**Kick-off memo: panel handling robot**

Furniture factories still load cut panels into upright slot racks by hand. Panels get chipped and backs get hurt. We will build a floor-mounted six-axis robot arm with its own gripper for this job.

**Work**
- Panels: 18 mm thick, 1,460 × 715 mm, 12.5 kg. Hold them by one long edge and cover no more than 120 mm of it, because the rest goes into the slot.
- Payload: 110 kg at the tool flange, gripper included, since some cells will use heavier tools.
- Reach: 3.0 m from the swing axis to the tool face.
- Racks stand all round the robot, so no dead sector.
- Speed: at least 80°/s on the three main axes and 110°/s on the wrist axes.
- Repeat a position within 0.5 mm.

**Site**
- Floor: four M24 anchors on a 590 mm square. Floor area at most 750 × 1,100 mm, connections included.
- Mass: at most 1,500 kg with gripper.
- Hall at 5 to 40 °C, with wood dust. Motors, gears and electrical connections to IP65.
- Supply: 400 V three-phase, 6 bar air.
- Tool flange: ISO 9409-1-125-6-M10.

**Safety and service**
- Loss of power or air must drop neither arm nor panel. Staff must be able to free a stopped arm by hand.
- The line to the gripper will wear first. It must change without dismantling the arm.

**Business**
- 400 a year, at a works cost of at most €45,000 with gripper.
- We are machine builders. We have no gear grinder and no furnace for heat-treating castings.

## Design

**1. What each axis must carry**

The worst case is the arm stretched out level. The wrist centre is then 2.59 m from the shoulder and the tool face 0.23 m further. The payload alone asks 110 × 9.81 × 2.82 = 3,040 N m of the shoulder and 110 × 9.81 × 1.73 = 1,870 N m of the elbow.

A play of one arcminute at 3.2 m moves the tool 0.9 mm. All six axes therefore get bought cycloidal reducers, whose own main bearings carry the link or crank that is bolted on. Two motor sizes cover six axes, which keeps the price down: 38 N m at stall for the main axes and 9 N m for the wrist.

Stall torque × ratio × 0.82 efficiency, against the reducer's rating:

| Axis | Ratio | Motor gives, N m | Reducer, N m | Speed |
|---|---|---|---|---|
| Swing | 180 | 5,600 | 4,000 | 100°/s |
| Shoulder | 197 | 6,130 | 7,000 | 90°/s |
| Elbow | 162 | 5,050 | 4,900 | 110°/s |
| Roll | 207 | 1,530 | 1,400 | 130°/s |
| Bend | 152 | 1,120 | 1,000 | 130°/s |
| Flange | 97 | 710 | 700 | 195°/s |

- Swing carries no weight. With an estimated inertia of 3,200 kg m², the 10,000 N m peak reaches full speed in 3,200 × 1.75 / 10,000 = 0.56 s.
- Roll and bend carry about (42 × 0.44 + 12.5 × 0.97) × 9.81 = 300 N m of gripper and panel.

**2. The elbow is driven from the shoulder**

A motor and reducer at the elbow would weigh 29 + 57 = 86 kg and add up to 930 N m to the shoulder. I put both at the shoulder. The motor sits on the turret, and its shaft passes through the hollow shoulder reducer to the elbow reducer in the lower arm's hub. That reducer turns a 340 mm crank, and a parallel rod pulls a lever of equal length behind the elbow.

At the end of the elbow's travel the rod pulls 9,200 / (0.34 × cos 70°) = 79 kN. It is therefore a deep iron I-beam, bowed to pass the shoulder hub.

**3. A spring carries the arm**

A counterweight on a 0.5 m lever would need 4,700 / (9.81 × 0.5) = 960 kg, which breaks the mass limit. Two nested springs, 53 N/mm together, pull on the lower arm's heel instead. At 95° of lean they give 19.9 kN × 0.236 m = 4,700 N m. With the arm upright they give none. An estimated 4,900 N m at most is left for the shoulder drive, which is rated 6,000.

**4. Wrist motors behind the elbow**

Three motors in the wrist would put 25.5 kg at full reach. Behind the elbow they balance part of the forearm. Three nested tubes carry their motion through it. Splines let the whole wrist come off.

The forearm and elbow housing are aluminium A356-T6, aged at the foundry. At its weakest, about 100 mm from the root, the forearm is 161 mm across with a 138 mm bore. The elbow's peak torque bends it with 9,200 N m / 190,000 mm³ = 48 MPa, against a yield of about 165 MPa. Sand-cast A356-T6 endures only about 60 MPa of reversed stress, less with casting flaws, so the forearm's fatigue life must be worked out before release.

Steel pins loosen in warm aluminium. From 20 to 80 °C a 100 mm seat grows 11 × 10⁻⁶ × 100 × 60 = 0.066 mm more than its pin, out of 0.08 mm of shrink fit. The two pins in the elbow housing therefore have flanges, drawn down by M10 screws.

**5. A full circle with a hard stop**

A fixed stop would cost part of the swing. The turret's lug instead pushes a slider along a bar at the rear of the base, 53 mm either way, until it meets a honeycomb ring 1° past ±180°. The ring is 125 mm long and absorbs 95 kN × 87.5 mm = 8.3 kJ. The arm brings an estimated 4.9 kJ, and a motor that still drives adds 10,000 N m × 0.254 rad = 2.5 kJ, as long as its drive's current limit holds. Without that limit the motor could give 100 × 180 × 0.82 = 14,800 N m, which would add 3.8 kJ and overload the ring by 0.4 kJ. A 75 mm ring would take only 5.0 kJ and fall 1.4 kJ short of its own case. The bar's supports stand 406 mm apart on the connector box, which is 494 mm wide to carry them. Shoulder and elbow have honeycomb buffers too. These take 3.2 and 1.2 kJ, against an estimated 3.1 and 1.2 kJ from the arm, and at the elbow only if the brake stops the rotor. Within its current limit, a motor that still drives would add up to 15,000 N m × 0.14 rad = 2.1 kJ at the shoulder and 9,200 N m × 0.066 rad = 0.6 kJ at the elbow, and for that they are too small.

**6. Gears without a grinder**

The swing and shoulder pairs run at 23 m/s and come ground from the reducer maker. The mitre gears are bought ground too. Buying the eight wrist spur gears ground as well would work against the price. We finish-hob them from tempered 42CrMo4, with no quench afterwards to warp them. They run at up to 15 m/s, and their flanks bear an estimated 590 MPa of the 760 they endure.

**7. Holding the panel when the air fails**

Suction cups need vacuum to hold. Six spring-closed clamps grip the edge with 250 N each. At an assumed friction of 0.5 they hold 6 × 250 × 2 × 0.5 = 1,500 N, against a panel weight of 123 N. A level panel tips with 123 × 0.33 = 41 N m, which the 80 mm pads resist with up to 1,500 × 0.08 = 120 N m. The fingers cover 107 mm.

Every motor has a spring-applied brake. The shoulder's holds 60 × 197 = 11,800 N m. Six release buttons on the base work only while a key switch is held. They use the cabinet's 24 V, which fails in a complete power cut. The cabinet therefore holds a 24 V battery of 7 Ah, which the mains keep charged. A switch on the cabinet's door connects it when the mains are off, so that it doesn't run down over a weekend. It feeds the key switch and buttons, but never the line that frees all brakes at once. Even with all six brakes freed, they and the encoders take 4.9 A × 0.5 h = 2.5 Ah in half an hour.

**8. A tool line that comes off by itself**

The harness lies in a loose turn in the base, rises through the hollow swing axis and climbs the lower arm in conduit. The tool line runs outside along the forearm, because it wears fastest. It unplugs under the wrist motors and at a bought swivel on the flange, which takes that axis's turn.

**Making**

At 400 a year a pattern pays for itself on large hollow parts, while a die-casting tool would not.

- Base, turret, lower arm, crank, rod, wrist housing, bend body, drive arm: ductile iron, sand-cast and milled. They need draft, usually 3 mm of stock on machined faces, and openings for the cores where they are hollow.
- Forearm, elbow housing, gripper adapter: sand-cast A356, milled.
- Pins, shafts, tool flange, cable tube: turned, with fits ground where needed.
- Balancer: turned can and piston; coiled, shot-peened springs.
- Brackets, covers, fingers: laser-cut steel, bent where needed.
- Motor plate, wrist cover, conduit clamps: milled 6061-T6.
- Gripper beam: sawn spine and laser-cut plates in 6061-T6, with acetal panel stops.
- Gaskets and pads: cut NBR. Brake board: FR4.
- Bought: motors, reducers, bearings, seals, ground gears, buffers, clamp modules, valve block, swivel, connectors.

**Assembly**

1. Fit cable tube and swing stop to the base; lower the turret on with its reducer and screw it from below.
2. Fit the shoulder reducer and motors 1 and 2, then the lower arm, elbow reducer and motor 3.
3. Hang in the preloaded balancer; set its heel pin with the arm upright.
4. Build elbow housing, shafts and forearm on a bench, hang them in the lower arm, then add crank and rod.
5. Add the finished wrist. Turn the rear wheels through the motor openings until the splines enter; fit the wrist motors last.
6. Fit the cable brackets, swivel and gripper, then lay the harness and the tool line. Close the gripper beam, the connector box and the base's floor, fill the gear chambers and anchor the robot.

In service each wrist motor comes out by itself.

**Check against the brief**

- Panel grip: met, 107 mm covered.
- Payload 110 kg: to be tested. By calculation the shoulder drive holds it at full stretch, with an estimated 4,900 of 6,000 N m. The elbow drive has 4,900 − 1,870 = 3,030 N m left for the upper arm's own weight, which must still be added up.
- Reach: met, 2.99 m to the wrist centre and 3.2 m to the tool face.
- No dead sector: met, ±180°.
- Speeds: met; the slowest main axis does 90°/s, the slowest wrist axes 130°/s. At their full speeds the main axes and roll use practically all of their motors' 3,000 and 4,500 rpm.
- Repeatability: to be tested. The reducers' play must first be agreed with their maker, as one arcminute can exceed the 0.5 mm.
- Anchors and floor area: met, 660 × 960 mm.
- Mass: to be weighed. The specified mass is 1,267 kg without oil; the parts as drawn come to an estimated 1,390 kg. That is too near the 1,500 kg to call it met; the two figures must be reconciled, oil included, and the castings thinned if need be.
- 5 to 40 °C: to be tested.
- IP65: to be tested on motors, gear chambers, wrist, connector box, swivel and all plugs. The base's hollow is not sealed; only cables lie there.
- 400 V, 6 bar, tool flange: met.
- Power or air loss: met at rest, with 11,800 N m of brake against 4,900 at the shoulder and 120 N m of grip against 41. The grip's load in a brake stop from full speed must still be calculated.
- Hand release: met. In a complete power cut the cabinet's battery feeds the key switch and buttons, with 7 Ah against the 2.5 Ah of half an hour. A freed shoulder or elbow sinks, so a hoist must hold the arm first; a warning plate by the buttons must say so, and isn't in the model yet.
- Tool line change: met, by couplings at both ends, two clamps and two ties.
- Volume: to be tested against the shop's capacity. It suits patterns and stock material; the only die is a steel-rule one for the finger pads.
- Works cost: not costed; bought units, castings and labour must be added up against the €45,000. Two motor sizes, sand castings and our own wrist gears serve it.

Still open:

- Past 60° of backward lean the controller must keep the elbow folded, or the rod and wrist motors meet the turret and balancer.
- With the wrist folded far, gripper and panel can hit the forearm; the cell's program must prevent it.
- At the end of the roll the tool line bends tightly, so its life needs testing.
- Crushed buffers must be renewed. The swing stop has about 12% of energy in hand when the motor still drives within its current limit, and none without that limit. So the limit must be made proof against a single fault, or the ring longer. Before release the stop must pass a crash test.
- The shoulder and elbow buffers can't stop a motor that still drives. Before release they must get more honeycomb, with room for it on the turret and the lower arm, and pass a crash test too. The model doesn't have these larger buffers yet.

design.py (build123d, millimetres) builds the pieces and their assembly, and ends with product, the parts list, where each made piece names the folder of its shop programs. Its other words: bodies: what moves as one, the first standing still; joins: how the copies of a body hold; joints: a tree, each at 0 in the pose drawn; stops: copies that meet at the end of a range; loops: pins that close a linkage; couples: gears, screws, belts and cables; followers: pushed along until they touch; springs: their two ends; order: each copy with the way it comes from, and how far; show: about six seconds of the product at work; stands: false if it is held, hung or bolted down; mounted: what a wall, door or bench holds; pushed: stays until it is moved on; yearly: how many are made in a year; spec: the ratings, loads, sizes and flows of such a product; drives: what moves each axis; tools: tool points with their payload; harnesses: wires and cables with their ends, holds and runs, cut to length. Part 1 of 5:

FILE: design.py
"""Six-axis panel handling robot, 110 kg at 3.0 m, with its beam gripper."""
import math
from bisect import bisect
from functools import cache
from itertools import accumulate
from typing import NamedTuple

from build123d import *


# ---------------------------------------------------------------- axes

SHOULDER_OUT, SHOULDER_UP = 400, 830
ARM = 1100  # shoulder to elbow
OFFSET = 250  # elbow to forearm axis
FOREARM = 1475  # elbow to wrist centre, along the forearm
HAND = 230  # wrist centre to tool face
LEVER = 340  # crank, and the lever behind the elbow
SWING, LEAN, DIP, ROLL, BEND, TWIST = -19, 23, 56, 92, -92, -34

# Turret: X forward, Y along the shoulder. Lower arm: Z along it. Forearm, wrist, bend body and tool: X along them.
TURRET = Rot(0, 0, SWING - 90)
LOWER = TURRET * Pos(SHOULDER_OUT, 0, SHOULDER_UP) * Rot(0, LEAN, 0)
CRANK = LOWER * Rot(0, DIP - LEAN, 0)
ELBOW = LOWER * Pos(0, 0, ARM) * Rot(0, DIP - LEAN, 0)
ROD = CRANK * Pos(-LEVER, 0, 0) * Rot(0, LEAN - DIP, 0)
FORE = ELBOW * Pos(0, 0, OFFSET)
WRIST = FORE * Pos(FOREARM, 0, 0) * Rot(ROLL, 0, 0)
BENT = WRIST * Rot(0, BEND, 0)
TOOL = BENT * Rot(TWIST, 0, 0)

# ---------------------------------------------------------------- modelling aids

PITCH = {3: 0.5, 4: 0.7, 5: 0.8, 6: 1, 8: 1.25, 10: 1.5, 12: 1.75, 16: 2, 20: 2.5, 24: 3}  # ISO 261 coarse
CLEAR = {3: 3.4, 4: 4.5, 5: 5.5, 6: 6.6, 8: 9, 10: 11, 12: 13.5, 16: 17.5, 20: 22, 24: 26}  # ISO 273 medium
HEAD = {3: (5.5, 2.5), 4: (7, 3), 5: (8.5, 4), 6: (10, 5), 8: (13, 6), 10: (16, 8), 12: (18, 10), 16: (24, 14), 20: (30, 17)}  # ISO 4762: head, key
COUNTERSINK = 2.24  # ISO 10642: head over shank
WASHER = {8: (8.4, 16, 1.6), 10: (10.5, 20, 2)}  # ISO 7089
STOCK = 3  # on machined faces of castings
DRAFT = 2  # the patternmaker's fillets in inside corners are left out
BEVEL = STOCK + 1  # cast on the rim of a machined face, which so ends without a square edge
LEAD = 0.8  # lead-in chamfer of seats and spigots
PLAY = 0.04  # taken off a spigot or shaft that slides into an H7 seat
SLIP = 0.03  # taken off a ground shaft that slides into a ground bore
PRESS = 0.02  # interference of gears, bushes and the cups of roller bearings
SEAT_FIT = 0.01  # on a shaft, under a ball bearing or a gear; less than the least clearance of a C3 bearing
SEAL_FIT = 0.08  # on the outside of a lip seal
GASKET, GASKET_GAP = 1, 0.8  # as cut and as squeezed
K_FACTOR = 0.43
CENTRE = [(0, 0)]


def on_x(x, y=0, z=0, way=1):
    """A face that looks along X."""
    return Plane((x, y, z), (0, 1, 0), (way, 0, 0))


def on_y(y, x=0, z=0, way=1):
    """A face that looks along Y."""
    return Plane((x, y, z), (1, 0, 0), (0, way, 0))


def on_z(z, x=0, y=0, way=1):
    """A face that looks along Z."""
    return Plane((x, y, z), (1, 0, 0), (0, 0, way))


def polar(r, angle, about=(0, 0)):
    return about[0] + r * math.cos(math.radians(angle)), about[1] + r * math.sin(math.radians(angle))


def ring(d, count, start=None, skip=()):
    """A bolt circle; without a start angle it straddles the X axis."""
    start = 180 / count if start is None else start
    return [polar(d / 2, start + k * 360 / count) for k in range(count) if k not in skip]


def grid(w, h):
    return [(x * w / 2, y * h / 2) for x, y in ((1, 1), (-1, 1), (-1, -1), (1, -1))]


def pair(w):
    return [(-w / 2, 0), (w / 2, 0)]


def outline(corners):
    """A polygon; a corner with a third number is rounded to that radius."""
    with BuildSketch() as s:
        with BuildLine():
            Polyline(*(c[:2] for c in corners), close=True)
        make_face()
        for c in corners:
            if len(c) > 2:
                fillet(s.vertices().sort_by_distance((*c[:2], 0))[0], c[2])
    face = s.sketch.face()
    return face if face.normal_at().Z > 0 else -face


def oblong(w, h, r=0, at=(0, 0)):
    return outline([(at[0] + x, at[1] + y, r)[:3 if r else 2] for x, y in grid(w, h)])


def disc(d, at=(0, 0)):
    return Face(Wire.make_circle(d / 2, Plane((*at, 0))))


def pierced(face, *openings):
    with BuildSketch() as s:
        add(face)
        add(openings, mode=Mode.SUBTRACT)
    return s.sketch.face()


def lobes(circles):
    """Tangents and arcs, anticlockwise round circles (x, y, r); a negative radius is a hollow."""
    spans = []
    for (x, y, r), (u, v, s) in zip(circles, circles[1:] + circles[:1]):
        out = math.degrees(math.atan2(v - y, u - x) - math.acos((r - s) / math.hypot(u - x, v - y)))
        spans.append((polar(r, out, (x, y)), polar(s, out, (u, v))))
    with BuildSketch() as sketch:
        with BuildLine():
            for (a, b), (c, _) in zip(spans, spans[1:] + spans[:1]):
                TangentArc(b, c, tangent=Line(a, b) % 1)
        make_face()
    face = sketch.sketch.face()
    return face if face.normal_at().Z > 0 else -face


def turned(profile, plane=Plane.XY):
    """A profile of (radius, height) revolved about the plane's normal."""
    with BuildPart() as p:
        revolve(plane * (Plane.XZ * outline(profile)), Axis(plane.origin, plane.z_dir))
    return p.part


def sleeve(bore, d, low, high, edge=0):
    """The profile of a ring or, without a bore, a disc; edge chamfers its outside."""
    rim = [(d / 2 - edge, low), (d / 2, low + edge), (d / 2, high - edge), (d / 2 - edge, high)] if edge else [(d / 2, low), (d / 2, high)]
    return [(bore / 2, low), *rim, (bore / 2, high)]


def prism(face, plane, height, taper=0):
    with BuildPart() as p:
        extrude(plane * face, height, taper=taper)
    return p.part


def block(xs, ys, zs, r=0):
    """A block between those limits, its upright edges rounded to r."""
    return prism(oblong(xs[1] - xs[0], ys[1] - ys[0], r, (sum(xs) / 2, sum(ys) / 2)), on_z(zs[0]), zs[1] - zs[0])


def drafted(face, plane, below, above, edge=0, draft=DRAFT):
    """A cast slab: the outline lies in the parting plane and leans in to both sides, with rounded edges."""
    with BuildPart() as p:
        if above:
            extrude(face, above, taper=draft)
        if below:
            extrude(-face, below, taper=draft)
        if edge:
            ends = p.faces().filter_by(Axis.Z).sort_by(Axis.Z)
            fillet([e for end, height in ((ends[0], below), (ends[-1], above)) if height for e in end.edges()], edge)
    return plane * p.part


def section(x, y0, y1, z0, z1, n, mid):
    """A link's outline at x: y0 to y1 wide at the parting height mid, z0 to z1 high; n is 2 for an ellipse, 6 for nearly square."""
    y, half, edges = (y0 + y1) / 2, (y1 - y0) / 2, []
    for high in (z1 - mid, z0 - mid):
        lean = math.tan(math.radians(DRAFT)) * abs(high)
        turns = [k * math.pi / 400 for k in range(401)]
        rise = [abs(math.sin(t)) ** (2 / n) if 0 < k < 400 else 0 for k, t in enumerate(turns)]
        fine = [Vector(x, y + (half - lean * r) * math.copysign(abs(math.cos(t)) ** (2 / n), math.cos(t)), mid + high * r) for t, r in zip(turns, rise)]
        run = [0, *accumulate((b - a).length for a, b in zip(fine, fine[1:]))]
        spots = [(bisect(run, s := run[-1] * k / 12) - 1, s) for k in range(1, 12)]
        points = [fine[0], *(fine[i] + (fine[i + 1] - fine[i]) * ((s - run[i]) / (run[i + 1] - run[i])) for i, s in spots), fine[-1]]
        ways = [Vector(0, -lean, way * high).normalized() * (run[-1] / 12) for way in (1, -1)]
        edges.append(Edge.make_spline(points, ways, parameters=list(range(13)), scale=False))
    return Wire(edges)


def even(rows, count):
    """Rows at even steps, on curves that pass through the given ones without overshoot."""
    steps = [b[0] - a[0] for a, b in zip(rows, rows[1:])]
    rates = [[(v - u) / h for u, v in zip(a, b)] for a, b, h in zip(rows, rows[1:], steps)]
    slopes = [rates[0], *([2 * p * q / (p + q) if p * q > 0 else 0 for p, q in zip(a, b)] for a, b in zip(rates, rates[1:])), rates[-1]]
    for i in range(count):
        s, k = i * sum(steps) / (count - 1), 0
        while k < len(steps) - 1 and s > steps[k]:
            s, k = s - steps[k], k + 1
        t, h = s / steps[k], steps[k]
        yield [(1 + 2 * t) * (1 - t) ** 2 * a + t * (1 - t) ** 2 * h * p + t * t * (3 - 2 * t) * b + t * t * (t - 1) * h * q
               for a, b, p, q in zip(rows[k], rows[k + 1], slopes[k], slopes[k + 1])]


def lofted(rows, mid, plane, count=12):
    """A smooth body along the plane's X through rows (x, y0, y1, z0, z1, n)."""
    with BuildPart() as p:
        loft([plane * Face(section(*row, mid)) for row in even(rows, count)])
    return p.part


class Pad(NamedTuple):
    """A cast face, milled flat out to diameter d; hole is the opening already in it."""
    plane: Plane
    d: float
    hole: float = 0
    stock: float = STOCK

    def cutters(self):
        return [turned(sleeve(0, self.d, 0, self.stock + 12), self.plane)]


class Land(NamedTuple):
    """A face milled flat over w by h, or only in a band along that outline."""
    plane: Plane
    w: float
    h: float
    band: float = 0
    stock: float = STOCK

    def cutters(self):
        return [prism(oblong(self.w, self.h, 10), self.plane, self.stock + 2)]


class Spigot(NamedTuple):
    """A cast boss of diameter cast, milled round down to a shoulder."""
    plane: Plane
    d: float
    depth: float
    cast: float

    def cutters(self):
        r, out = self.d / 2, self.cast / 2 + 2
        return [turned([(r, -self.depth), (out, -self.depth), (out, 0), (r - LEAD, 0), (r, -LEAD)], self.plane)]


class Seat(NamedTuple):
    """A bored seat with a flat floor and a lead-in; hole is the opening already there, start the depth at which it begins."""
    plane: Plane
    d: float
    depth: float
    hole: float = 0
    start: float = 0
    lead: float = LEAD

    def cutters(self):
        r, top = self.d / 2, -self.start
        mouth = [(r, top - self.lead), (r + self.lead, top)] if self.lead else [(r, top)]
        return [turned([(0, -self.depth), (r, -self.depth), *mouth, (0, top)], self.plane)]


class Holes(NamedTuple):
    """Drilled, tapped or reamed holes; a spot face of diameter spot clears up to rise above the plane."""
    plane: Plane
    points: list
    d: float
    depth: float
    kind: str = "drill"
    spot: float = 0
    rise: float = 10
    point: float = 140
    fine: float = 0

    @property
    def pitch(self):
        return self.fine or PITCH.get(self.d, 0)

    @property
    def drill(self):
        return round(self.d - {"tap": self.pitch, "ream": 0.2, "drill": 0}[self.kind], 2)

    @property
    def drill_depth(self):
        return self.depth + {"tap": 2 * self.pitch, "ream": 0.5, "drill": 0}[self.kind]

    def places(self, lift=0):
        return [self.plane.location * Pos(x, y, lift) for x, y in self.points]

    def cutters(self):
        r, core, deep = self.d / 2, self.drill / 2, self.drill_depth
        wall = [(core, -self.depth), (r, -self.depth)] if core < r else []
        mouth = [(self.spot / 2, 0), (self.spot / 2, self.rise), (0, self.rise)] if self.spot else [(0, 0)]
        point = core * math.tan(math.radians(90 - self.point / 2)) * (self.drill <= 25)
        hole = turned([(0, -deep - point), (core, -deep), *wall, (r, 0), *mouth])
        return [place * hole for place in self.places()]

    def threads(self):
        return [{"male": False, "d": self.d, "pitch": self.pitch, "from": list(a.position), "to": list(b.position)}
                for a, b in zip(self.places(), self.places(-self.depth))]


def tapped(plane, points, d, depth, **more):
    return Holes(plane, points, d, depth, "tap", **more)


def bolt_holes(plane, points, screw, depth, **more):
    return Holes(plane, points, CLEAR[screw], depth, **more)


def reamed(plane, points, d, depth):
    return Holes(plane, points, d, depth, "ream")


def gauge_hole(plane, depth=8):
    """Each axis has a pair, for finding its zero. On axes 1 to 3 one 6 mm pin then passes into both; on the wrist each takes a pin,
    and a square that lies on the joint's face touches the two together"""
    return Holes(plane, CENTRE, 6, depth, "ream", point=118)


def oil_holes(plane, points, depth):
    """For M12x1.5 taper plugs, DIN 906."""
    return tapped(plane, points, 12, depth, fine=1.5)


def fixture(plane, points, depth, sunk=0):
    """Holes by which a casting is screwed to the machine table; sunk keeps the heads under a face that is milled."""
    return [Holes(plane, points, 18, sunk, point=118)] * bool(sunk) + [Holes(plane, points, 6.6, depth)]


def radial(r, angle, z=0):
    """A face on a cylinder about Z."""
    return Plane((*polar(r, angle), z), (0, 0, 1), (*polar(1, angle), 0))


def round_y(r, angle, y):
    """A face on a cylinder about Y; the angle counts from X to Z."""
    x, z = polar(1, angle)
    return Plane((r * x, y, r * z), (0, 1, 0), (x, 0, z))


class Sheet(NamedTuple):
    """A laser-cut blank; a tab between two X limits, beyond y = 0, is bent up."""
    flat: Face
    t: float
    tab: tuple = None
    angle: float = 90

    @property
    def radius(self):
        return 1.5 * self.t

    @property
    def allowance(self):
        return math.radians(self.angle) * (self.radius + K_FACTOR * self.t)

    @property
    def hinge(self):
        return Axis((0, -self.allowance / 2, self.t + self.radius), (1, 0, 0))

    @property
    def fold(self):
        """Takes a place on the flat tab to the bent one."""
        return Pos(self.hinge.position) * Rot(self.angle, 0, 0) * Pos(-self.hinge.position) * Pos(0, -self.allowance, 0)

    def solid(self):
        blank, half = prism(self.flat, Plane.XY, self.t), self.allowance / 2
        with BuildPart() as p:
            add(blank)
            if self.tab:
                add(block(self.tab, (-half, 500), (0, self.t)), mode=Mode.SUBTRACT)
                revolve(on_y(-half, way=-1) * oblong(self.tab[1] - self.tab[0], self.t, 0, (sum(self.tab) / 2, self.t / 2)), self.hinge, self.angle)
                add(self.fold * (blank & block(self.tab, (half, 500), (0, self.t))))
        return p.part


def machine(features):
    """Cuts pads, seats and holes from the part that is being built."""
    for feature in features:
        add(feature.cutters(), mode=Mode.SUBTRACT)


# ---------------------------------------------------------------- standard parts and bought units

def make_screw(d, length):
    head, key = HEAD[d]
    with BuildPart() as p:
        add(turned([(0, -length), (d / 2 - 0.6, -length), (d / 2, 0.6 - length), (d / 2, 0), (head / 2, 0), (head / 2, 0.9 * d), (0.44 * head, d), (0, d)]))
        with BuildSketch(on_z(d)):
            RegularPolygon(key / 2, 6, major_radius=False)
        extrude(amount=-0.55 * d, mode=Mode.SUBTRACT)
    return p.part


def make_countersunk_screw(d, length):
    with BuildPart() as p:
        add(turned([(0, -length), (d / 2 - 0.6, -length), (d / 2, 0.6 - length), (d / 2, (1 - COUNTERSINK) * d / 2), (COUNTERSINK * d / 2, 0), (0, 0)]))
        with BuildSketch():
            RegularPolygon(HEAD[d - 2][1] / 2, 6, major_radius=False)
        extrude(amount=-0.4 * d, mode=Mode.SUBTRACT)
    return p.part


def make_set_screw(d, length):
    with BuildPart() as p:
        add(turned([(0, -length), (d / 2 - 0.6, -length), (d / 2, 0.6 - length), (d / 2, 0), (0, 0)]))
        with BuildSketch():
            RegularPolygon(d / 4, 6, major_radius=False)
        extrude(amount=-0.4 * length, mode=Mode.SUBTRACT)
    return p.part


def make_lock_nut():
    """ISO 7040 M8."""
    with BuildPart() as p:
        with BuildSketch():
            RegularPolygon(6.5, 6, major_radius=False)
        extrude(amount=6.8)
        add(turned(sleeve(0, 12.2, 1, 9.2, 0.9)))
        machine([Holes(on_z(10), CENTRE, 8, 10)])
    return p.part


class ShaftNut(NamedTuple):
    """A self-locking slotted nut."""
    thread: float
    pitch: float
    d: float
    width: float

    def tap(self):
        return tapped(on_z(self.width), CENTRE, self.thread, self.width, fine=self.pitch)


def make_shaft_nut(nut):
    with BuildPart() as p:
        add(turned([(0, 0), (nut.d / 2 - 5, 0), (nut.d / 2, 3), (nut.d / 2, nut.width), (0, nut.width)]))
        with BuildSketch():
            with PolarLocations(nut.d / 2, 4):
                Rectangle(6, 7)
        extrude(amount=nut.width, mode=Mode.SUBTRACT)
        machine([nut.tap()])
    return p.part


def make_anchor(grip):
    """An M24 stud with its ISO 7089 washer and ISO 4032 nut, as one, and without what is in the floor"""
    with BuildPart() as p:
        add([turned(sleeve(0, 24, -grip, 30, 1.5)), turned(sleeve(0, 44, 0, 4))])
        with BuildSketch(on_z(4)):
            RegularPolygon(18, 6, major_radius=False)
        extrude(amount=21.5)
    return p.part


def make_o_ring(bore, cord):
    with BuildPart() as p:
        Torus((bore + cord) / 2, cord / 2)
    return p.part


O_RING_DEEP, O_RING_WIDE = 0.8, 1.35  # a groove's sizes, in cords


def face_groove(plane, bore, cord):
    return turned(sleeve(bore + cord * (1 - O_RING_WIDE), bore + cord * (1 + O_RING_WIDE), -O_RING_DEEP * cord, 0), plane)


def make_ring(bore, d, length):
    """Bushes and caps."""
    return turned(sleeve(bore, d, 0, length, 0.5 if length > 5 else 0))


def make_split_ring(bore, d, length):
    """Circlips and the guide band."""
    with BuildPart() as p:
        add(turned(sleeve(bore, d, 0, length)))
        add(block((-d, 0), (-1.5, 1.5), (0, length)), mode=Mode.SUBTRACT)
    return p.part


def make_dowel(d, length):
    return turned(sleeve(0, d, 0, length, d / 10))


DIAMOND_PLAY = 0.02  # f7


def make_diamond_pin(d, length, head):
    """A dowel whose head bears only by two lands on its X axis. It sets the turn about a spigot or a round dowel, and leaves their distance free"""
    r, land = d / 2, d / 6
    with BuildPart() as p:
        add(turned(sleeve(0, d + PRESS, 0, length - head)))
        with BuildSketch(on_z(length)):
            Circle(r - DIAMOND_PLAY / 2)
            add(outline([(r, -land / 2), (r, land / 2), (0, 0.7 * r), (-r, land / 2), (-r, -land / 2), (0, -0.7 * r)]), mode=Mode.INTERSECT)
        extrude(amount=-head)
        add(make_dowel(d + PRESS, length), mode=Mode.INTERSECT)
    return p.part


# Lip seals, each with its open side to the oil
SEALS = {"Tube seal": (130, 150, 10), "Shaft seal": (38, 55, 8), "Rod seal": (65, 80, 8), "Elbow seal": (95, 125, 12), "Shaft 4 seal": (55, 72, 8),
         "Shaft 5 seal": (35, 45, 7), "Shaft 6 seal": (15, 26, 7), "Cartridge seal": (35, 56, 8), "Bend seal": (80, 100, 7)}


def make_lip_seal(bore, d, width):
    """DIN 3760, open toward +Z."""
    r, out = bore / 2, (d + SEAL_FIT) / 2
    return turned([(r + 1, 0), (out, 0), (out, width), (out - 1.5, width), (out - 1.5, 2), (r + 2.5, 2), (r + 2, width - 1), (r, width - 1), (r, width - 3)])


class Bearing(NamedTuple):
    name: str
    bore: float
    d: float
    width: float
    grams: float

    @property
    def seat(self):
        """A ball bearing's outer ring is only a push fit (J6)."""
        return self.d - PRESS * ("roller" in self.name)

    def race(self, gap=0):
        """The inner ring's outside: a groove, or a cone whose thick end lies at z = 0."""
        r, w = (self.bore + 0.32 * (self.d - self.bore)) / 2 + gap, self.width
        if "tapered" in self.name:
            return [(r + 3, 0), (r + 3, 2), (r - 2, w - 2), (r - 2, w)]
        return [(r, 0), (r, w / 2 - 1), (r - 1, w / 2), (r, w / 2 + 1), (r, w)]


def make_inner_ring(b):
    return turned([(b.bore / 2, 0), *b.race(), (b.bore / 2, b.width)])


def make_outer_ring(b):
    """With the rolling elements and shields, which stand back from its faces."""
    (low, *race, high), land, out = b.race(0.05), b.d / 2 - (b.d - b.bore) / 8, b.d / 2
    return turned([(low[0], 0.6), (land, 0.6), (land, 0), (out - 0.3, 0), (out, 0.3), (out, b.width - 0.3), (out - 0.3, b.width),
                   (land, b.width), (land, b.width - 0.6), (high[0], b.width - 0.6), *race[::-1]])


# bearing sizes
B6002 = Bearing("deep groove ball bearing 6002-2RS/C3", 15, 32, 9, 30)
B6902 = Bearing("deep groove ball bearing 6902-2RS/C3", 15, 28, 7, 16)
B6007 = Bearing("deep groove ball bearing 6007-2RS/C3", 35, 62, 14, 150)
B6807 = Bearing("deep groove ball bearing 6807-2RS/C3", 35, 47, 7, 30)
B6911 = Bearing("deep groove ball bearing 6911-2RS/C3", 55, 80, 13, 185)
B6914 = Bearing("deep groove ball bearing 6914-2RS/C3", 70, 100, 16, 340)
B22207 = Bearing("sealed spherical roller bearing 22207-2RS", 35, 72, 28, 520)
B32010 = Bearing("tapered roller bearing 32010", 50, 80, 20, 370)
B32016 = Bearing("tapered roller bearing 32016", 80, 125, 29, 1280)
CIRCLIP = {15: (14.3, 21, 1), 35: (33, 43, 1.5), 55: (52, 66, 2)}  # DIN 471: groove, outside, thickness


def clip_groove(d, z):
    """Diameter, lower flank and width of the groove for a circlip that stands on z."""
    groove, _, thick = CIRCLIP[d]
    return groove, z - 0.05, round(thick + 0.1, 1)


class Key(NamedTuple):
    """DIN 6885 A (the low form on hollow shafts), on the +X side of a shaft along Z. Gears are pressed on, and their keys only back the fit up."""
    w: float
    h: float
    length: float
    sunk: float

    def reach(self, d):
        """From the axis to the floor of the hub's keyway."""
        return d / 2 - self.sunk + self.h + 0.3

    def place(self, d, z):
        return radial(d / 2 - self.sunk, 0, z).location

    def keyway(self, d, low, high):
        return block((0, self.reach(d)), (-self.w / 2, self.w / 2), (low, high))


KEY = {15: Key(5, 5, 12, 3), 24: Key(8, 7, 40, 4), 35: Key(8, 5, 16, 3), 38: Key(10, 8, 45, 5), 55: Key(8, 5, 16, 3)}  # by shaft


def make_key(key):
    with BuildPart() as p:
        with BuildSketch():
            SlotOverall(key.length, key.w)
        extrude(amount=key.h)
    return p.part


def end_washer(d, screw, low, thick):
    """The profile of a washer for a countersunk screw in a shaft's end."""
    hole, sink, high = CLEAR[screw] / 2, COUNTERSINK * screw / 2, low + thick
    return [(hole, low), *sleeve(0, d, low, high, 0.5)[1:-1], (sink, high), (hole, high + hole - sink)]


class Motor(NamedTuple):
    """A brake servomotor: flange face at z = 0, shaft along +Z, two angled sockets on its +X side."""
    name: str
    flange: float
    thick: float
    body: float
    corner: float
    length: float
    pilot: float
    circle: float
    screw: int
    shaft: float
    reach: float
    mouth: float
    looks: int
    o_ring: tuple
    grams: float

    def bolts(self):
        return ring(self.circle, 4)

    def centre_tap(self):
        """DIN 332 DS."""
        return tapped(on_z(self.reach), CENTRE, self.screw, 2 * self.screw + 4)

    def end_washer(self):
        """It holds a pinion against the shaft's collar."""
        return end_washer(self.shaft + self.screw, self.screw, self.reach + 1, self.screw)

    def sockets(self):
        """Mouths of the power and the signal socket."""
        return [(self.body / 2 + 19, y, self.mouth) for y in (-20, 20)]


MAIN_MOTOR = Motor("AC servo motor 400 V 5.5 kW, 38 Nm and 20 A at stall, 100 Nm peak, 3000 rpm, 24 V 60 Nm brake, absolute encoder",
                   190, 18, 186, 14, 380, 180, 215, 12, 38, 58, -285, 1, (183, 2), 29000)
WRIST_MOTOR = Motor("AC servo motor 400 V 2.5 kW, 9 Nm and 7.5 A at stall, 27 Nm peak, 4500 rpm, 24 V 13 Nm brake, absolute encoder",
                    124, 12, 126, 56, 235, 110, 130, 8, 24, 50, -150, -1, (114, 2), 8500)
COLLAR = 4  # the shoulder on a motor's shaft
END_SCREWS = {8: 25, 12: 35}


def make_motor(m):
    cap = m.length - 65
    with BuildPart() as p:
        add(prism(oblong(m.body - 8, m.body - 8, m.corner), on_z(-m.length), 65))
        fillet(p.faces().sort_by(Axis.Z)[0].edges(), m.corner * 0.6)
        add(prism(oblong(m.body, m.body, m.corner), on_z(-cap), cap - m.thick))
        with BuildSketch(on_z(-m.length)):  # flutes that let the key reach the flange screws
            with PolarLocations(m.circle / 2 + 25, 4, 45):
                SlotCenterToCenter(50, HEAD[m.screw][0] + 6)
            with PolarLocations(m.circle / 2 + 38, 4, 45):
                Rectangle(60, 120)
        extrude(amount=m.length, mode=Mode.SUBTRACT)
        add(prism(oblong(m.flange, m.flange, 14), on_z(-m.thick), m.thick))
        add(turned(sleeve(0, m.pilot - PLAY, -1, 3.5, LEAD)))
        add(face_groove(Plane.XY, *m.o_ring), mode=Mode.SUBTRACT)
        machine([bolt_holes(on_z(-m.thick, way=-1), m.bolts(), m.screw, m.thick)])
        for x, y, z in m.sockets():
            add(block((m.body / 2 - 12, x + 15), (y - 15, y + 15), sorted((z - 14 * m.looks, z - 44 * m.looks)), 6))
            add(turned(sleeve(0, 23, -14, 0), on_z(z, x, y, m.looks)))
        add(turned(sleeve(0, m.shaft + 8.1, -cap, COLLAR)), mode=Mode.SUBTRACT)
    return p.part


def make_motor_shaft(m):
    key = KEY[m.shaft]
    with BuildPart() as p:
        add(turned(sleeve(0, m.shaft + 8, 66 - m.length, COLLAR)))
        add(turned(sleeve(0, m.shaft + SEAT_FIT, 0, m.reach, 1)))
        add(key.place(m.shaft, m.reach - 5 - key.length / 2) * make_key(key))
        machine([m.centre_tap()])
    return p.part


class Reducer(NamedTuple):
    """A two-stage cycloidal unit with main bearings and lip seal: output face at z = 0, input at z = -length."""
    name: str
    ratio: float
    flange: float
    spigot: float
    carrier: float
    length: float
    front: float  # output face to the flange's two faces
    back: float
    case_bolts: list
    case_screw: int
    carrier_bolts: list
    carrier_screw: int
    through: bool  # screws pass through the carrier and go into the case; else the other way round
    input: float
    bore: float
    grams: float
    case_ring: tuple  # O-rings; a carrier that is shut needs none
    carrier_ring: tuple = None
    cap: float = 0  # an end cap seal shuts the carrier's centre hole, through which the press's anvil backs the input

    def case_holes(self):
        return (tapped if self.through else bolt_holes)(on_z(-self.back, way=-1), self.case_bolts, self.case_screw, self.back - self.front)

    def carrier_holes(self):
        d = self.carrier_screw
        if self.through:
            return bolt_holes(on_z(d + 2 - self.length, way=-1), self.carrier_bolts, d, self.length, spot=HEAD[d][0] + 2, rise=d + 2)
        return tapped(Plane.XY, self.carrier_bolts, d, 2 * d)


def reducer(kind, ratio, *sizes, **more):
    return Reducer(f"{kind}, two-stage cycloidal reducer {ratio}:1 with main bearings and lip seal", ratio, *sizes, **more)


# reducer sizes and ratios
REDUCER_1 = reducer("hollow 4000 Nm", 96, 470, 400, 340, 105, 36, 68, ring(436, 24), 16, ring(290, 12, 0), 16, False, 190, 138, 92000, (405, 3), (260, 3))
REDUCER_2 = reducer("hollow 7000 Nm", 105, 395, 340, 290, 170, 60, 90, ring(370, 20), 12, ring(205, 16), 16, False, 100, 70, 100000, (345, 3), (260, 3))
REDUCER_3 = reducer("4900 Nm", 162, 330, 276, 240, 135, 44, 72, ring(304, 20), 12, ring(165, 12), 16, False, 60, 38, 57000, (281, 2))
REDUCER_4 = reducer("hollow 1400 Nm, sealed input", 109, 250, 200, 185, 83, 35, 75, ring(231, 12), 8, ring(154, 10), 10, True, 72, 47, 19500, (205, 3), (172, 2))
REDUCER_5 = reducer("1000 Nm", 101, 194, 156, 135, 74, 36, 54, ring(176, 12), 8, ring(105, 8), 10, False, 50, 0, 10000, (160, 2), cap=47)
REDUCER_6 = reducer("700 Nm", 81, 159, 130, 116, 54, 22, 38, ring(146, 12), 6, ring(98, 12), 8, False, 30, 0, 6300, (133, 2), cap=28)
REDUCERS = dict(enumerate((REDUCER_1, REDUCER_2, REDUCER_3, REDUCER_4, REDUCER_5, REDUCER_6), 1))
PILOT = 5  # how deep a carrier's nose sits in its link
GEAR_FACE, GEAR_PILOT = 10, 150  # the input flange of reducers 1 and 2
GEAR_BOLTS = ring(172, 6)
INPUT_DEEP = 69  # the blind bore in the input of reducer 3
END_CAP_T, END_CAP_SEAT = 7, 8


def main_bearing(r, play=0):
    """The race by which the case holds the carrier"""
    return turned(sleeve(r.carrier - 4, r.carrier + 6 + 2 * play, 3 - r.back - play, play - r.front - 3))


def make_reducer_case(r):
    with BuildPart() as p:
        add(turned(sleeve(r.carrier + 0.1, r.spigot - PLAY, -r.length, -PILOT - 3, 1)))
        add(turned(sleeve(r.carrier + 0.1, r.flange, -r.back, -r.front, 1)))
        add([main_bearing(r, 0.05), face_groove(r.case_holes().plane, *r.case_ring)], mode=Mode.SUBTRACT)
        machine([r.case_holes()])
    return p.part


def make_reducer_carrier(r):
    with BuildPart() as p:
        add(turned(sleeve(0, r.carrier - PLAY, -r.length, 0, 1)))
        add(main_bearing(r))
        add(turned(sleeve(0, r.input + 0.1, -r.length, 0 if "hollow" in r.name else -20)), mode=Mode.SUBTRACT)
        add(turned(sleeve(0, r.input + 6.1, -40.05, -29.95)), mode=Mode.SUBTRACT)
        if r.carrier_ring:
            add(face_groove(Plane.XY, *r.carrier_ring), mode=Mode.SUBTRACT)
        if r.cap:
            machine([Seat(Plane.XY, r.cap, END_CAP_SEAT), Holes(Plane.XY, CENTRE, r.cap - 4, r.length)])
        machine([r.carrier_holes()])
    return p.part


def gear_taps(r):
    return tapped(on_z(-r.length - GEAR_FACE, way=-1), GEAR_BOLTS, 8, 14 if r.input > GEAR_PILOT else GEAR_FACE - 1)


def make_reducer_input(r, stub=None):
    """The input gear: with a flange for a ring gear, a keyed bore, or a keyed or splined stub (a Shaft, from the input face outward)."""
    face = on_z(-r.length, way=-1)
    with BuildPart() as p:
        add([turned(sleeve(r.bore, r.input, -r.length, -22)), turned(sleeve(r.bore, r.input + 6, -40, -30))])
        if stub:
            add(face * make_shaft(stub))
            add(turned(sleeve(r.bore, stub.d + 8, 0, 2), face))
        elif r.bore in KEY:
            add(turned(sleeve(0, r.input, INPUT_DEEP - r.length, -22)))
            add(KEY[r.bore].keyway(r.bore, -r.length, INPUT_DEEP - r.length), mode=Mode.SUBTRACT)
        else:
            add(turned([(r.bore / 2, 0), (r.input / 2 - 1, 0), (r.input / 2 - 1, 1), (95, 1), (95, GEAR_FACE), ((GEAR_PILOT - PLAY) / 2, GEAR_FACE),
                        ((GEAR_PILOT - PLAY) / 2, GEAR_FACE + 8), (r.bore / 2, GEAR_FACE + 8)], face))
            machine([gear_taps(r)])
    return p.part


class PipeClamp(NamedTuple):
    """DIN 3015-1, groups 3 and 4: it stands on z = 0, and the bundle runs along X."""
    bore: float
    pitch: float
    height: float


BUNDLE_CLAMP, DECK_CLAMP, HOSE_CLAMP = PipeClamp(32, 40, 42), PipeClamp(27, 40, 42), PipeClamp(20, 33, 36)


@cache
def make_pipe_clamp(c):
    """Both halves as one"""
    with BuildPart() as p:
        add(block((-15, 15), (-c.pitch / 2 - 9, c.pitch / 2 + 9), (0, c.height), 6))
        add(turned(sleeve(0, c.bore, -15, 15), on_x(0, 0, c.height / 2)), mode=Mode.SUBTRACT)
        machine([bolt_holes(on_z(c.height), across(c.pitch), 6, c.height)])
    return p.part


def across(pitch):
    return [(0, -pitch / 2), (0, pitch / 2)]


LOCK_WASHER = (6.4, 11, 0.7)
# The end stops are crash buffers of wound aluminium honeycomb. They bear a drive's peak unharmed; in a runaway they crush at an even 40 MPa
# over 70 % of their length, and are then renewed
CRUSH, CRUSH_STROKE = 40, 0.7
ELBOW_BUFFER_D, SHOULDER_BUFFER_D, BUFFER_H, BUFFER_STUD = 42, 70, 30, 10


def make_buffer(d):
    return turned([(0, -BUFFER_STUD), (5, -BUFFER_STUD), (5, 0), (d / 2, 0), (d / 2, BUFFER_H, 2), (0, BUFFER_H)])


# ---------------------------------------------------------------- gears and shafts, all

class Spur(NamedTuple):
    module: float
    teeth: int
    low: float
    high: float
    bore: float
    blank: list
    holes: list = []


# The pairs of axes 1 and 2 run at 23 m/s, and are the reducer maker's ground input sets. Those of the wrist reach 15 m/s, and their flanks bear 590 MPa at the
# drive's peak, of the 760 that tempered bar endures. There is no gear grinder, so they are finish-hobbed on the ground bore to ISO 1328 grade 6, and no quench
# follows to warp them
BACKLASH = 0.06  # off each gear
SPLINE_ANGLE, SPLINE_PLAY, SPLINE_RELIEF = 25, 0.02, 10  # involute, module 1; the neck behind the teeth lets the hob run out


def tip_radius(module, teeth):
    return module * (teeth + 2) / 2


def half_tooth(module, teeth, r, angle=20, thinner=BACKLASH):
    """Half the angle that an involute tooth fills at radius r."""
    def involute(turn):
        return math.tan(turn) - turn
    pitch, pressure = module * teeth / 2, math.radians(angle)
    return math.degrees((math.pi * module / 2 - thinner) / (2 * pitch) + involute(pressure) - involute(math.acos(min(pitch * math.cos(pressure) / r, 1))))


def tooth_gaps(module, teeth, low, high, angle=20, thinner=BACKLASH):
    root, tip = module * (teeth / 2 - 1.25), tip_radius(module, teeth) + 0.1 * module
    start = max(root, module * teeth / 2 * math.cos(math.radians(angle)))
    radii = [start + (tip - start) * k / 4 for k in range(5)]
    with BuildSketch() as gap:
        with BuildLine():
            flanks = [[polar(r, side * (180 / teeth - half_tooth(module, teeth, r, angle, thinner))) for r in (root, *radii)] for side in (1, -1)]
            for flank in flanks:
                Spline(*flank[1:])
                if start > root:
                    Line(*flank[:2])
            Line(flanks[0][0], flanks[1][0])
            Line(flanks[0][-1], flanks[1][-1])
        make_face()
    with BuildPart() as p:
        with BuildSketch(on_z(low)):
            with PolarLocations(0, teeth, 180 / teeth):
                add(gap.sketch)
        extrude(amount=high - low, dir=(0, 0, 1))
    return p.part


def make_spur(g):
    with BuildPart() as p:
        add(turned(g.blank))
        if g.bore in KEY:
            add(KEY[g.bore].keyway(g.bore, -150, 150), mode=Mode.SUBTRACT)
        machine(g.holes)
        add(tooth_gaps(g.module, g.teeth, g.low, g.high), mode=Mode.SUBTRACT)
    return p.part


def pressed(d):
    """The bore of a gear on a shaft of that size. At 15 mm the fit alone holds 55 Nm, against 26 Nm at the drive's peak."""
    return d + SEAT_FIT - PRESS


def bored(bore, outside):
    """A profile with a chamfered bore; outside runs from the lower face to the upper."""
    low, high, r = outside[0][1], outside[-1][1], bore / 2
    return [(r + 0.5, low), *outside, (r + 0.5, high), (r, high - 0.5), (r, low + 0.5)]


def pinion(module, teeth, m, hub, low, high):
    """The end screw draws it against the collar of motor m, and its washer lies in a counterbore; heights count from the motor's flange."""
    tip, well, end = tip_radius(module, teeth), (m.shaft + m.screw) / 2 + 1, m.reach + 1
    outside = [(hub / 2 - 1, COLLAR), (hub / 2, COLLAR + 1), (hub / 2, low), (tip, low), (tip, high)]
    return Spur(module, teeth, low, high, m.shaft, bored(pressed(m.shaft), outside + [(well, high), (well, end)] * (high > end)))


def wheel(teeth, bore, boss, long):
    """Its boss, at z = 0, bears on a bearing's inner ring or a circlip."""
    tip, low = tip_radius(WRIST_MODULE, teeth), -long - WHEEL_FACE
    return Spur(WRIST_MODULE, teeth, low, -long, bore, bored(pressed(bore), [(tip, low), (tip, -long), (boss / 2, -long), (boss / 2, 0)]))


MAIN_MODULE, RING_TEETH, MAIN_TEETH = 3, 90, 48
WRIST_MODULE, PAIR_TEETH, CROSS_TEETH = 2, 90, 56
MAIN_CENTRES = MAIN_MODULE * (RING_TEETH + MAIN_TEETH) / 2
WRIST_CENTRES = WRIST_MODULE * PAIR_TEETH / 2
CROSS_CENTRES = WRIST_MODULE * CROSS_TEETH
WHEEL_FACE, RING_WEB = 16, 16
RING_TIP = tip_radius(MAIN_MODULE, RING_TEETH)
RING_GEAR = Spur(MAIN_MODULE, RING_TEETH, 0, 30, GEAR_PILOT, bored(GEAR_PILOT, [(RING_TIP, 0), (RING_TIP, 30), (118, 30), (112, RING_WEB)]),
                 [bolt_holes(on_z(RING_WEB), GEAR_BOLTS, 8, RING_WEB)])
MAIN_PINION = pinion(MAIN_MODULE, MAIN_TEETH, MAIN_MOTOR, 70, 38, 72)
# The wheels get smaller toward the motors, so that each pinion passes those of the other axes by 1 mm
WHEELS = {4: wheel(59, 55, 66, 4), 5: wheel(54, 35, 43, 6), 6: wheel(49, 15, 24, 6)}
PINIONS = {n: pinion(WRIST_MODULE, PAIR_TEETH - WHEELS[n].teeth, WRIST_MOTOR, 46, low, low + 19) for n, low in zip(WHEELS, (84, 57, 32))}
CROSS_WHEEL = wheel(CROSS_TEETH, 15, 24, 10)


class Mitre(NamedTuple):
    """A bought, ground mitre gear with its apex at the origin, looking along +Z; face and back count over its shims."""
    teeth: int
    width: float
    bore: float
    hub: float
    face: float
    back: float
    module: float

    @property
    def cone(self):
        return self.module * self.teeth / math.sqrt(2)

    def point(self, along, high, aside=0):
        """A place along the pitch cone; high and aside count at the heel."""
        shrink = along / self.cone
        return Vector((along + high * shrink) / math.sqrt(2), aside * shrink, (high * shrink - along) / math.sqrt(2))

    def flank(self):
        """Root, pitch point and tip of a tooth gap's side on the back cone, as (high, aside)."""
        virtual = self.teeth * math.sqrt(2)
        radii = [self.cone + k * self.module for k in (-1.25, 0, 1.25)]
        return [polar(r, 180 / virtual - half_tooth(self.module, virtual, r) + 0.1, (-self.cone, 0)) for r in radii]

    def blank(self):
        toe, m = self.cone - self.width, self.module
        rim = [(v.X, v.Z) for v in (self.point(self.cone, -1.8 * m), self.point(self.cone, m), self.point(toe, m), self.point(toe, -1.55 * m))]
        recess = [(self.hub / 2 - 2, rim[-1][1]), (self.hub / 2 - 2, -self.face - SHIM)]
        return bored(pressed(self.bore), [(self.hub / 2, SHIM - self.back), (self.hub / 2, rim[0][1]), *rim, *recess])


LARGE_MITRE, SMALL_MITRE = Mitre(25, 14, 35, 52, 44, 66, 3), Mitre(18, 9, 15, 28, 21, 38, 2.5)
SHIM, SHIM_D = 0.5, {15: 21, 35: 45}  # DIN 988: a pack on each side of a mitre gear; leaves go from one to the other to set the mesh


def make_mitre(g):
    ends = []
    for along in (g.cone - g.width - 2, g.cone + 2):
        left, right = ([g.point(along, high, side * aside) for high, aside in g.flank()] for side in (1, -1))
        ends.append(Face(Wire([Edge.make_three_point_arc(*left), Edge.make_line(left[2], right[2]),
                               Edge.make_three_point_arc(*right[::-1]), Edge.make_line(right[0], left[0])])))
    with BuildPart() as gap:
        loft(ends, ruled=True)
    with BuildPart() as p:
        add(turned(g.blank()))
        add(KEY[g.bore].keyway(g.bore, -g.back, 0), mode=Mode.SUBTRACT)
        with PolarLocations(0, g.teeth, 180 / g.teeth):
            add(gap.part, mode=Mode.SUBTRACT)
    return p.part


def meshed(place, teeth, other, other_teeth):
    """The place, turned about its Z until its gear meshes with the one at other."""
    def bearing_of(a, b):
        v = (a.inverse() * b * Pos(0, 0, -1)).position
        return math.degrees(math.atan2(v.Y, v.X))
    return place * Rot(0, 0, bearing_of(place, other) + (180 + bearing_of(other, place) * other_teeth) / teeth)


class Shaft(NamedTuple):
    """A ground shaft along Z with key seats, circlips (by their lower face), seats for bearings and gears, and a spline from one end to a shoulder.
    A hollow one has a bearing in each end, and a lip seal behind the one that is away from the spline."""
    d: float
    low: float
    high: float
    keys: tuple
    clips: tuple = ()
    seats: tuple = ()
    spline: tuple = ()
    bore: float = 0
    nested: Bearing = None
    seal: str = None

    def key_places(self):
        return [KEY[self.d].place(self.d, z) for z in self.keys]

    @property
    def outward(self):
        """The way that the splined end looks."""
        return 1 if self.high in self.spline else -1

    def neck(self):
        """Diameter, lower flank and width."""
        return self.d - 3.6, self.spline[0] if self.outward > 0 else self.spline[1] - SPLINE_RELIEF, SPLINE_RELIEF

    def grooves(self):
        return [clip_groove(self.d, z) for z in self.clips] + ([self.neck()] if self.spline else [])

    def toothed(self):
        low, high = self.spline
        return (low + SPLINE_RELIEF, high) if self.outward > 0 else (low, high - SPLINE_RELIEF)

    def profile(self):
        outside = sleeve(self.bore, self.d - SLIP, self.low, self.high, LEAD)
        if not self.nested:
            return outside
        upper, lower = [bearing_seat(self.nested, self.bore, seal) for seal in (None, self.seal)][::self.outward]
        return outside[1:-1] + [(r, self.high - z) for r, z in upper] + [(r, self.low + z) for r, z in lower[::-1]]


def seal_depth(b, seal):
    return b.width + 1 + SEALS[seal][2]


def bearing_seat(b, bore, seal=None):
    """From the mouth to the bore, as (radius, depth)."""
    points = [(b.seat / 2 + 0.4, 0), (b.seat / 2, 0.4), (b.seat / 2, b.width)]
    if seal:
        points += [(SEALS[seal][1] / 2, b.width), (SEALS[seal][1] / 2, seal_depth(b, seal))]
    return [*points, (bore / 2, points[-1][1])]


def make_shaft(s):
    with BuildPart() as p:
        add(turned(s.profile()))
        for low, high in s.seats:
            add(turned(sleeve(s.d - 2, s.d + SEAT_FIT, low, high)))
        for place in s.key_places():
            add(place * make_key(KEY[s.d]), mode=Mode.SUBTRACT)
        for groove, low, wide in s.grooves():
            add(turned(sleeve(groove, s.d + 2, low, low + wide)), mode=Mode.SUBTRACT)
        if s.spline:
            add(tooth_gaps(1, s.d - 1, *s.toothed(), SPLINE_ANGLE, SPLINE_PLAY), mode=Mode.SUBTRACT)
    return p.part


class DriveTube(NamedTuple):
    """A splined sleeve is pressed and welded into each end, and slides on a shaft."""
    d: float
    bore: float
    shaft: float
    low: float
    high: float

    @property
    def honed(self):
        return self.bore + 0.5

    def sleeve(self):
        r, out, end = self.shaft / 2 - 1, (self.honed + PRESS) / 2, SLEEVE_LONG
        return [(r + SLEEVE_LEAD, 0), (out, 0), (out, end - LEAD), (out - LEAD, end), (r + SLEEVE_LEAD, end), (r, end - SLEEVE_LEAD), (r, SLEEVE_LEAD)]

    def flanks(self):
        """Those of the sleeve's spline, anticlockwise, each through four points."""
        teeth = self.shaft - 1
        flank = [(r, half_tooth(1, teeth, r, SPLINE_ANGLE, -SPLINE_PLAY)) for r in (teeth / 2 + high for high in (-0.6, -0.2, 0.2, 0.7))]
        return [[polar(r, k * 360 / teeth + side * half) for r, half in flank[::-side]] for k in range(teeth) for side in (-1, 1)]


SLEEVE_LONG, SLEEVE_LEAD = 48, 2


def make_drive_tube(t):
    with BuildPart() as p:
        add(turned(sleeve(t.bore, t.d, t.low, t.high)))
        machine(Seat(face, t.honed, SLEEVE_LONG, lead=0) for face in (on_z(t.low, way=-1), on_z(t.high)))
    return p.part


def make_spline_sleeve(t):
    with BuildPart() as p:
        add(turned(t.sleeve()))
        with BuildSketch():
            with BuildLine():
                flanks = t.flanks()
                for flank, following in zip(flanks, flanks[1:] + flanks[:1]):
                    Spline(*flank)
                    Line(flank[-1], following[0])
            make_face()
        extrude(amount=SLEEVE_LONG, dir=(0, 0, 1), mode=Mode.SUBTRACT)
    return p.part


# Along the forearm, from the front of the elbow housing
HUB_4_BEARINGS = (-21, -8)
HUB_4 = Shaft(55, -65, 56, (-50,), (-62, 5, -23, -40), [(-60, -40), (-21, 5)], (10, 56), 44, B6807, "Shaft 5 seal")
HUB_5 = Shaft(35, -91, 107, (-76,), (-88.5, 56), [(-87, -58), (49, 56)], (61, 107), 24, B6902, "Shaft 6 seal")
HUB_6 = Shaft(15, -117, 157, (-102,), (-114, 107), [(-113, -84), (100, 107)], (111, 157))
# The inner tube runs at 2630 rpm at most, and would whirl at about 4000. Its splines bear 33 MPa at the drive's peak
TUBES = {4: DriveTube(65, 60, 55, 9.5, 1109.5), 5: DriveTube(44, 39, 35, 60.5, 1196.5), 6: DriveTube(30, 24, 15, 110.5, 1154.5)}
# From the apex of their mitre gears. As the wrist goes on, the splines of axes 4, 5 and 6 enter one after the other, 8 mm apart
STUB_5 = Shaft(35, -317, -38, (-55,), (-275.5, -44), [(-274, -260), (-80, -44)], (-317, -279), 24, B6902, "Shaft 6 seal")
STUB_6 = Shaft(15, -351, -18, (-29.5,), (-318, -21), [(-317, -310), (-45, -21)], (-351, -321))
CROSS_BEARINGS = (38, 92)  # their outer faces
CROSS_SHAFT = Shaft(15, -122, -18, (-105, -29.5), (-119, -21), [(-118, -83), (-47, -21)])
# From the input faces of the wrist reducers
INPUT_4 = Shaft(55, -2, 48, (), spline=(2, 48), bore=REDUCER_4.bore)
INPUT_5, INPUT_6 = Shaft(35, -2, 29, (13,), (24,), [(2, 24)]), Shaft(15, -2, 22, (10.5,), (19,), [(2, 19)])
# From the flange of motor 3. The coupling comes away with the motor; the shaft stays in reducer 3
INPUT_SHAFT = Shaft(38, MAIN_MOTOR.reach + 0.5, 365.5, (87, 335))
COUPLING_D, COUPLING_BORE, COUPLING_END, SET_SCREW_AT = 62, INPUT_SHAFT.d + 0.02, 114, 18
COUPLING = bored(COUPLING_BORE, sleeve(0, COUPLING_D, COLLAR, COUPLING_END, 1)[1:-1])
COUPLING_TAPS = [tapped(radial(COUPLING_D / 2, 90, SET_SCREW_AT), CENTRE, 8, 15)]


def make_coupling():
    with BuildPart() as p:
        add(turned(COUPLING))
        add(KEY[INPUT_SHAFT.d].keyway(INPUT_SHAFT.d, 0, COUPLING_END), mode=Mode.SUBTRACT)
        machine(COUPLING_TAPS)
    return p.part


# ---------------------------------------------------------------- pivots of the parallelogram

class PinFlange(NamedTuple):
    d: float
    low: float
    bolts: list

class Pivot(NamedTuple):
    """A stepped pin, shrunk into a lever (below z = 0). In iron it goes in from behind, and is screwed on by its head. Aluminium loosens its grip as it warms,
    so there the shank only locates the pin, and screws through the lever draw down a flange. Above the lever an eye turns on two
    tapered roller bearings; the nut sets their preload by the torque that the eye takes to turn."""
    bearing: Bearing
    lever: float
    gap: float
    eye: float
    shank: float
    screw: int
    screws: int
    seal: str
    nut: ShaftNut
    root: float  # radius at the journal's shoulder, which a spacer bridges
    flange: PinFlange = None

    @property
    def track(self):
        return SEALS[self.seal][0]

    @property
    def journal(self):
        return self.bearing.bore - 0.02

    @property
    def head(self):
        """Diameter and thickness."""
        return self.shank + 5 * self.screw, 2 * self.screw - 4

    @property
    def o_ring(self):
        return self.bearing.d - 3, 2

    @property
    def top(self):
        return self.gap + self.eye

    @property
    def nut_at(self):
        return self.top - self.nut.width - 4

    @property
    def shoulder(self):
        return self.gap + SEALS[self.seal][2] + 1

    def bearings_at(self):
        return self.shoulder + (self.root + 1 if self.root else 0), self.nut_at - self.bearing.width

    def seated(self):
        """The ends of the shank."""
        return (2 - self.lever, self.flange.low) if self.flange else (-self.lever, 0)

    def pin(self):
        (low, high), relief, end = self.seated(), self.relief()[1], self.top - 2
        shank, track, r, thread = ((self.shank + SHRINK_FIT) / 2, self.track / 2, self.journal / 2, self.nut.thread / 2 - 0.02)
        if self.flange:
            face = high + PIN_FLANGE
            foot = [(0, low), (shank - 1, low), (shank, low + 2), (shank, high), *sleeve(0, self.flange.d, high, face, 1)[1:-1], (track, face, self.gap - face - 1)]
        else:
            foot = [*sleeve(0, self.head[0], low - self.head[1], low, 1)[:-1], (shank, low), (shank, high), (track, self.gap - 1)]
        return [*foot, (track, self.shoulder - LEAD), (track - LEAD, self.shoulder), (r, self.shoulder, self.root)[:3 if self.root else 2],
                (r, relief), (thread, relief), (thread, end - 1.5), (thread - 1.5, end), (0, end)]

    def spacer(self):
        r, out, top = self.bearing.bore / 2 + 0.05, self.track / 2 - 0.5, self.bearings_at()[0]
        return [(r + self.root, self.shoulder), (out, self.shoulder), (out, top - LEAD), (out - LEAD, top), (r, top), (r, self.shoulder + self.root)]

    def relief(self):
        """Behind the thread: diameter, lower flank and width."""
        return self.nut.thread - 3, self.nut_at - 5, 4

    def pin_holes(self):
        if self.flange:
            return tapped(on_z(self.flange.low, way=-1), self.flange.bolts, self.screw, PIN_FLANGE + 3)
        return bolt_holes(on_z(-self.lever - self.head[1], way=-1), ring(self.shank + 3 * self.screw, self.screws), self.screw, self.head[1])

    def cap(self):
        r, top = (self.bearing.d - 0.1) / 2, self.top
        return [(0, top), (r - 3.5, top), (r - 3.5, top - 8), (r - LEAD, top - 8), (r, top - 8 + LEAD), (r, top), (r + 15, top),
                (r + 15, top + CAP - 1), (r + 14, top + CAP), (0, top + CAP)]

    def cap_groove(self):
        """Diameter, lower flank and width."""
        cord = self.o_ring[1]
        return self.bearing.d - 2 * O_RING_DEEP * cord, self.top - 5.5, O_RING_WIDE * cord

    def cap_bolts(self):
        return ring(self.bearing.d + 17, self.screws)

    def cap_holes(self):
        return bolt_holes(on_z(self.top + CAP), self.cap_bolts(), 5, CAP)

    def eye_features(self, plane, d):
        """Faces, bearing seats and cap threads of the eye; plane lies in the lever's face."""
        far, near = plane.offset(self.top), Plane(plane.offset(self.gap).origin, plane.x_dir, -plane.z_dir)
        b, (first, second) = self.bearing, self.bearings_at()
        depths, hole = (self.top - second, first + b.width - self.gap), b.d - 10
        return [*(f for face, depth in zip((far, near), depths) for f in (Pad(face, d, hole), Seat(face, b.seat, depth, hole))), tapped(far, self.cap_bolts(), 5, 11)]

    def lever_features(self, plane, d, front=STOCK, rear=STOCK):
        """Faces, bore and screw holes of the lever; front and rear are the stock on its faces."""
        back, hole, high = Plane(plane.offset(-self.lever).origin, plane.x_dir, -plane.z_dir), self.shank - 8, self.seated()[1]
        face, through, spots = plane.offset(high), self.lever + high + 1, self.pin_holes().points
        holes = bolt_holes(face, spots, self.screw, through + rear) if self.flange else tapped(back, spots, self.screw, 3 * self.screw - 3)
        return [Pad(face, d, hole, front - high), Seat(face, self.shank, through, hole), Pad(back, d if self.flange else self.head[0] + 8, hole, rear), holes]


CAP, SHRINK_FIT, PIN_FLANGE = 7, 0.08, 16
# The rod pulls with 79 kN at the drive's peak, arm stretched out: 220 MPa in its pins, and 360 in their hardened and ground R5 roots.
# The flange screws are drawn to 40 kN each. They press the lever's flange on with 47 MPa and the elbow's with 55, of which that pull takes off 31 and 23
ROD_PIVOT = Pivot(B32010, 100, 6, 96, 70, 10, 4, "Rod seal", ShaftNut(50, 1.5, 70, 14), 5, PinFlange(130, -PIN_FLANGE, ring(104, 10)))
CRANK_PIVOT = ROD_PIVOT._replace(lever=70, screw=6, flange=None)
ELBOW_PIVOT = Pivot(B32016, 84, 20, 208, 100, 10, 6, "Elbow seal", ShaftNut(80, 2, 105, 18), 0, PinFlange(150, 0, ring(126, 12)))
LEVER_FACE, CRANK_FACE = 222, 387
ELBOW_PIN, LEVER_PIN, CRANK_PIN = on_y(LEVER_FACE), on_y(LEVER_FACE, -LEVER), on_y(CRANK_FACE, -LEVER, way=-1)


def make_turned(profile, *features):
    """Pins, spacers, washers, caps and the like."""
    with BuildPart() as p:
        with BuildSketch(Plane.XZ):
            add(outline(profile))
        revolve(axis=Axis.Z)
        machine(features)
    return p.part


# ---------------------------------------------------------------- base

BASE_W, FOOT, BASE_TOP, WALL = 660, 32, 305, 11
BASE_SEAT = 270  # under the carrier of reducer 1
ANCHORS, ANCHOR_GRIP = grid(590, 590), FOOT - 2
LIFTING_EYES = grid(618, 480)  # spot-faced threads for eye bolts DIN 580 M20, whose 72 mm ring turns 4 mm clear of the bell
GAUGE_1, GAUGE_2, GAUGE_3 = 292, (-67, 255), 178  # radius; angle and y; radius
BOX_W, BOX_START, BOX_END, BOX_TOP, BOX_MID = 494, 250, 630, 200, 505  # the connector box at the rear, shut off from the base's hollow
BOX_FLOOR, BOX_WALL = 6, 8
BOX_FACE = on_z(BOX_TOP, 0, BOX_MID)
BOX_MOUTH, PLATE_BOLTS = oblong(308, 178, 16), grid(326, 196) + across(196)
TUBE_D, TUBE_BORE, TUBE_SEAT = 130, 120, 30
ENTRY_FACE, ENTRY_D, ENTRY_LONG, TRUNK_D = on_y(BOX_START + 20, 0, 111), 75, 30, 42  # where the harness leaves the box
CABLE_ENTRY = [(TRUNK_D / 2, -ENTRY_LONG), (ENTRY_D / 2, -ENTRY_LONG), (ENTRY_D / 2, 0), (ENTRY_D / 2 + 12, 0), (ENTRY_D / 2 + 12, 4), (TRUNK_D / 2, 4)]
BASE_BOSS = BASE_SEAT - 40
PAN_FACE, PAN_BOLTS = on_z(12, way=-1), ring(672, 4)  # a pan shuts the hollow from below, and the harness glides on it
FLOOR_PAN = Sheet(pierced(oblong(612, 612, 206), oblong(612, 100, 0, (0, -BOX_START - 47)), *(disc(CLEAR[6], at) for at in PAN_BOLTS)), 2)
BASE_BOLTS = bolt_holes(on_z(BASE_BOSS + 2, way=-1), REDUCER_1.carrier_bolts, 16, 40)
DRAIN_FACE, DRAIN_FROM = radial(319, 45, BASE_SEAT - 22), 86  # a gallery in a rib leads the oil of axis 1 to the outside
BASE_DRAIN = tapped(DRAIN_FACE, CENTRE, 22, 14, fine=1.5)
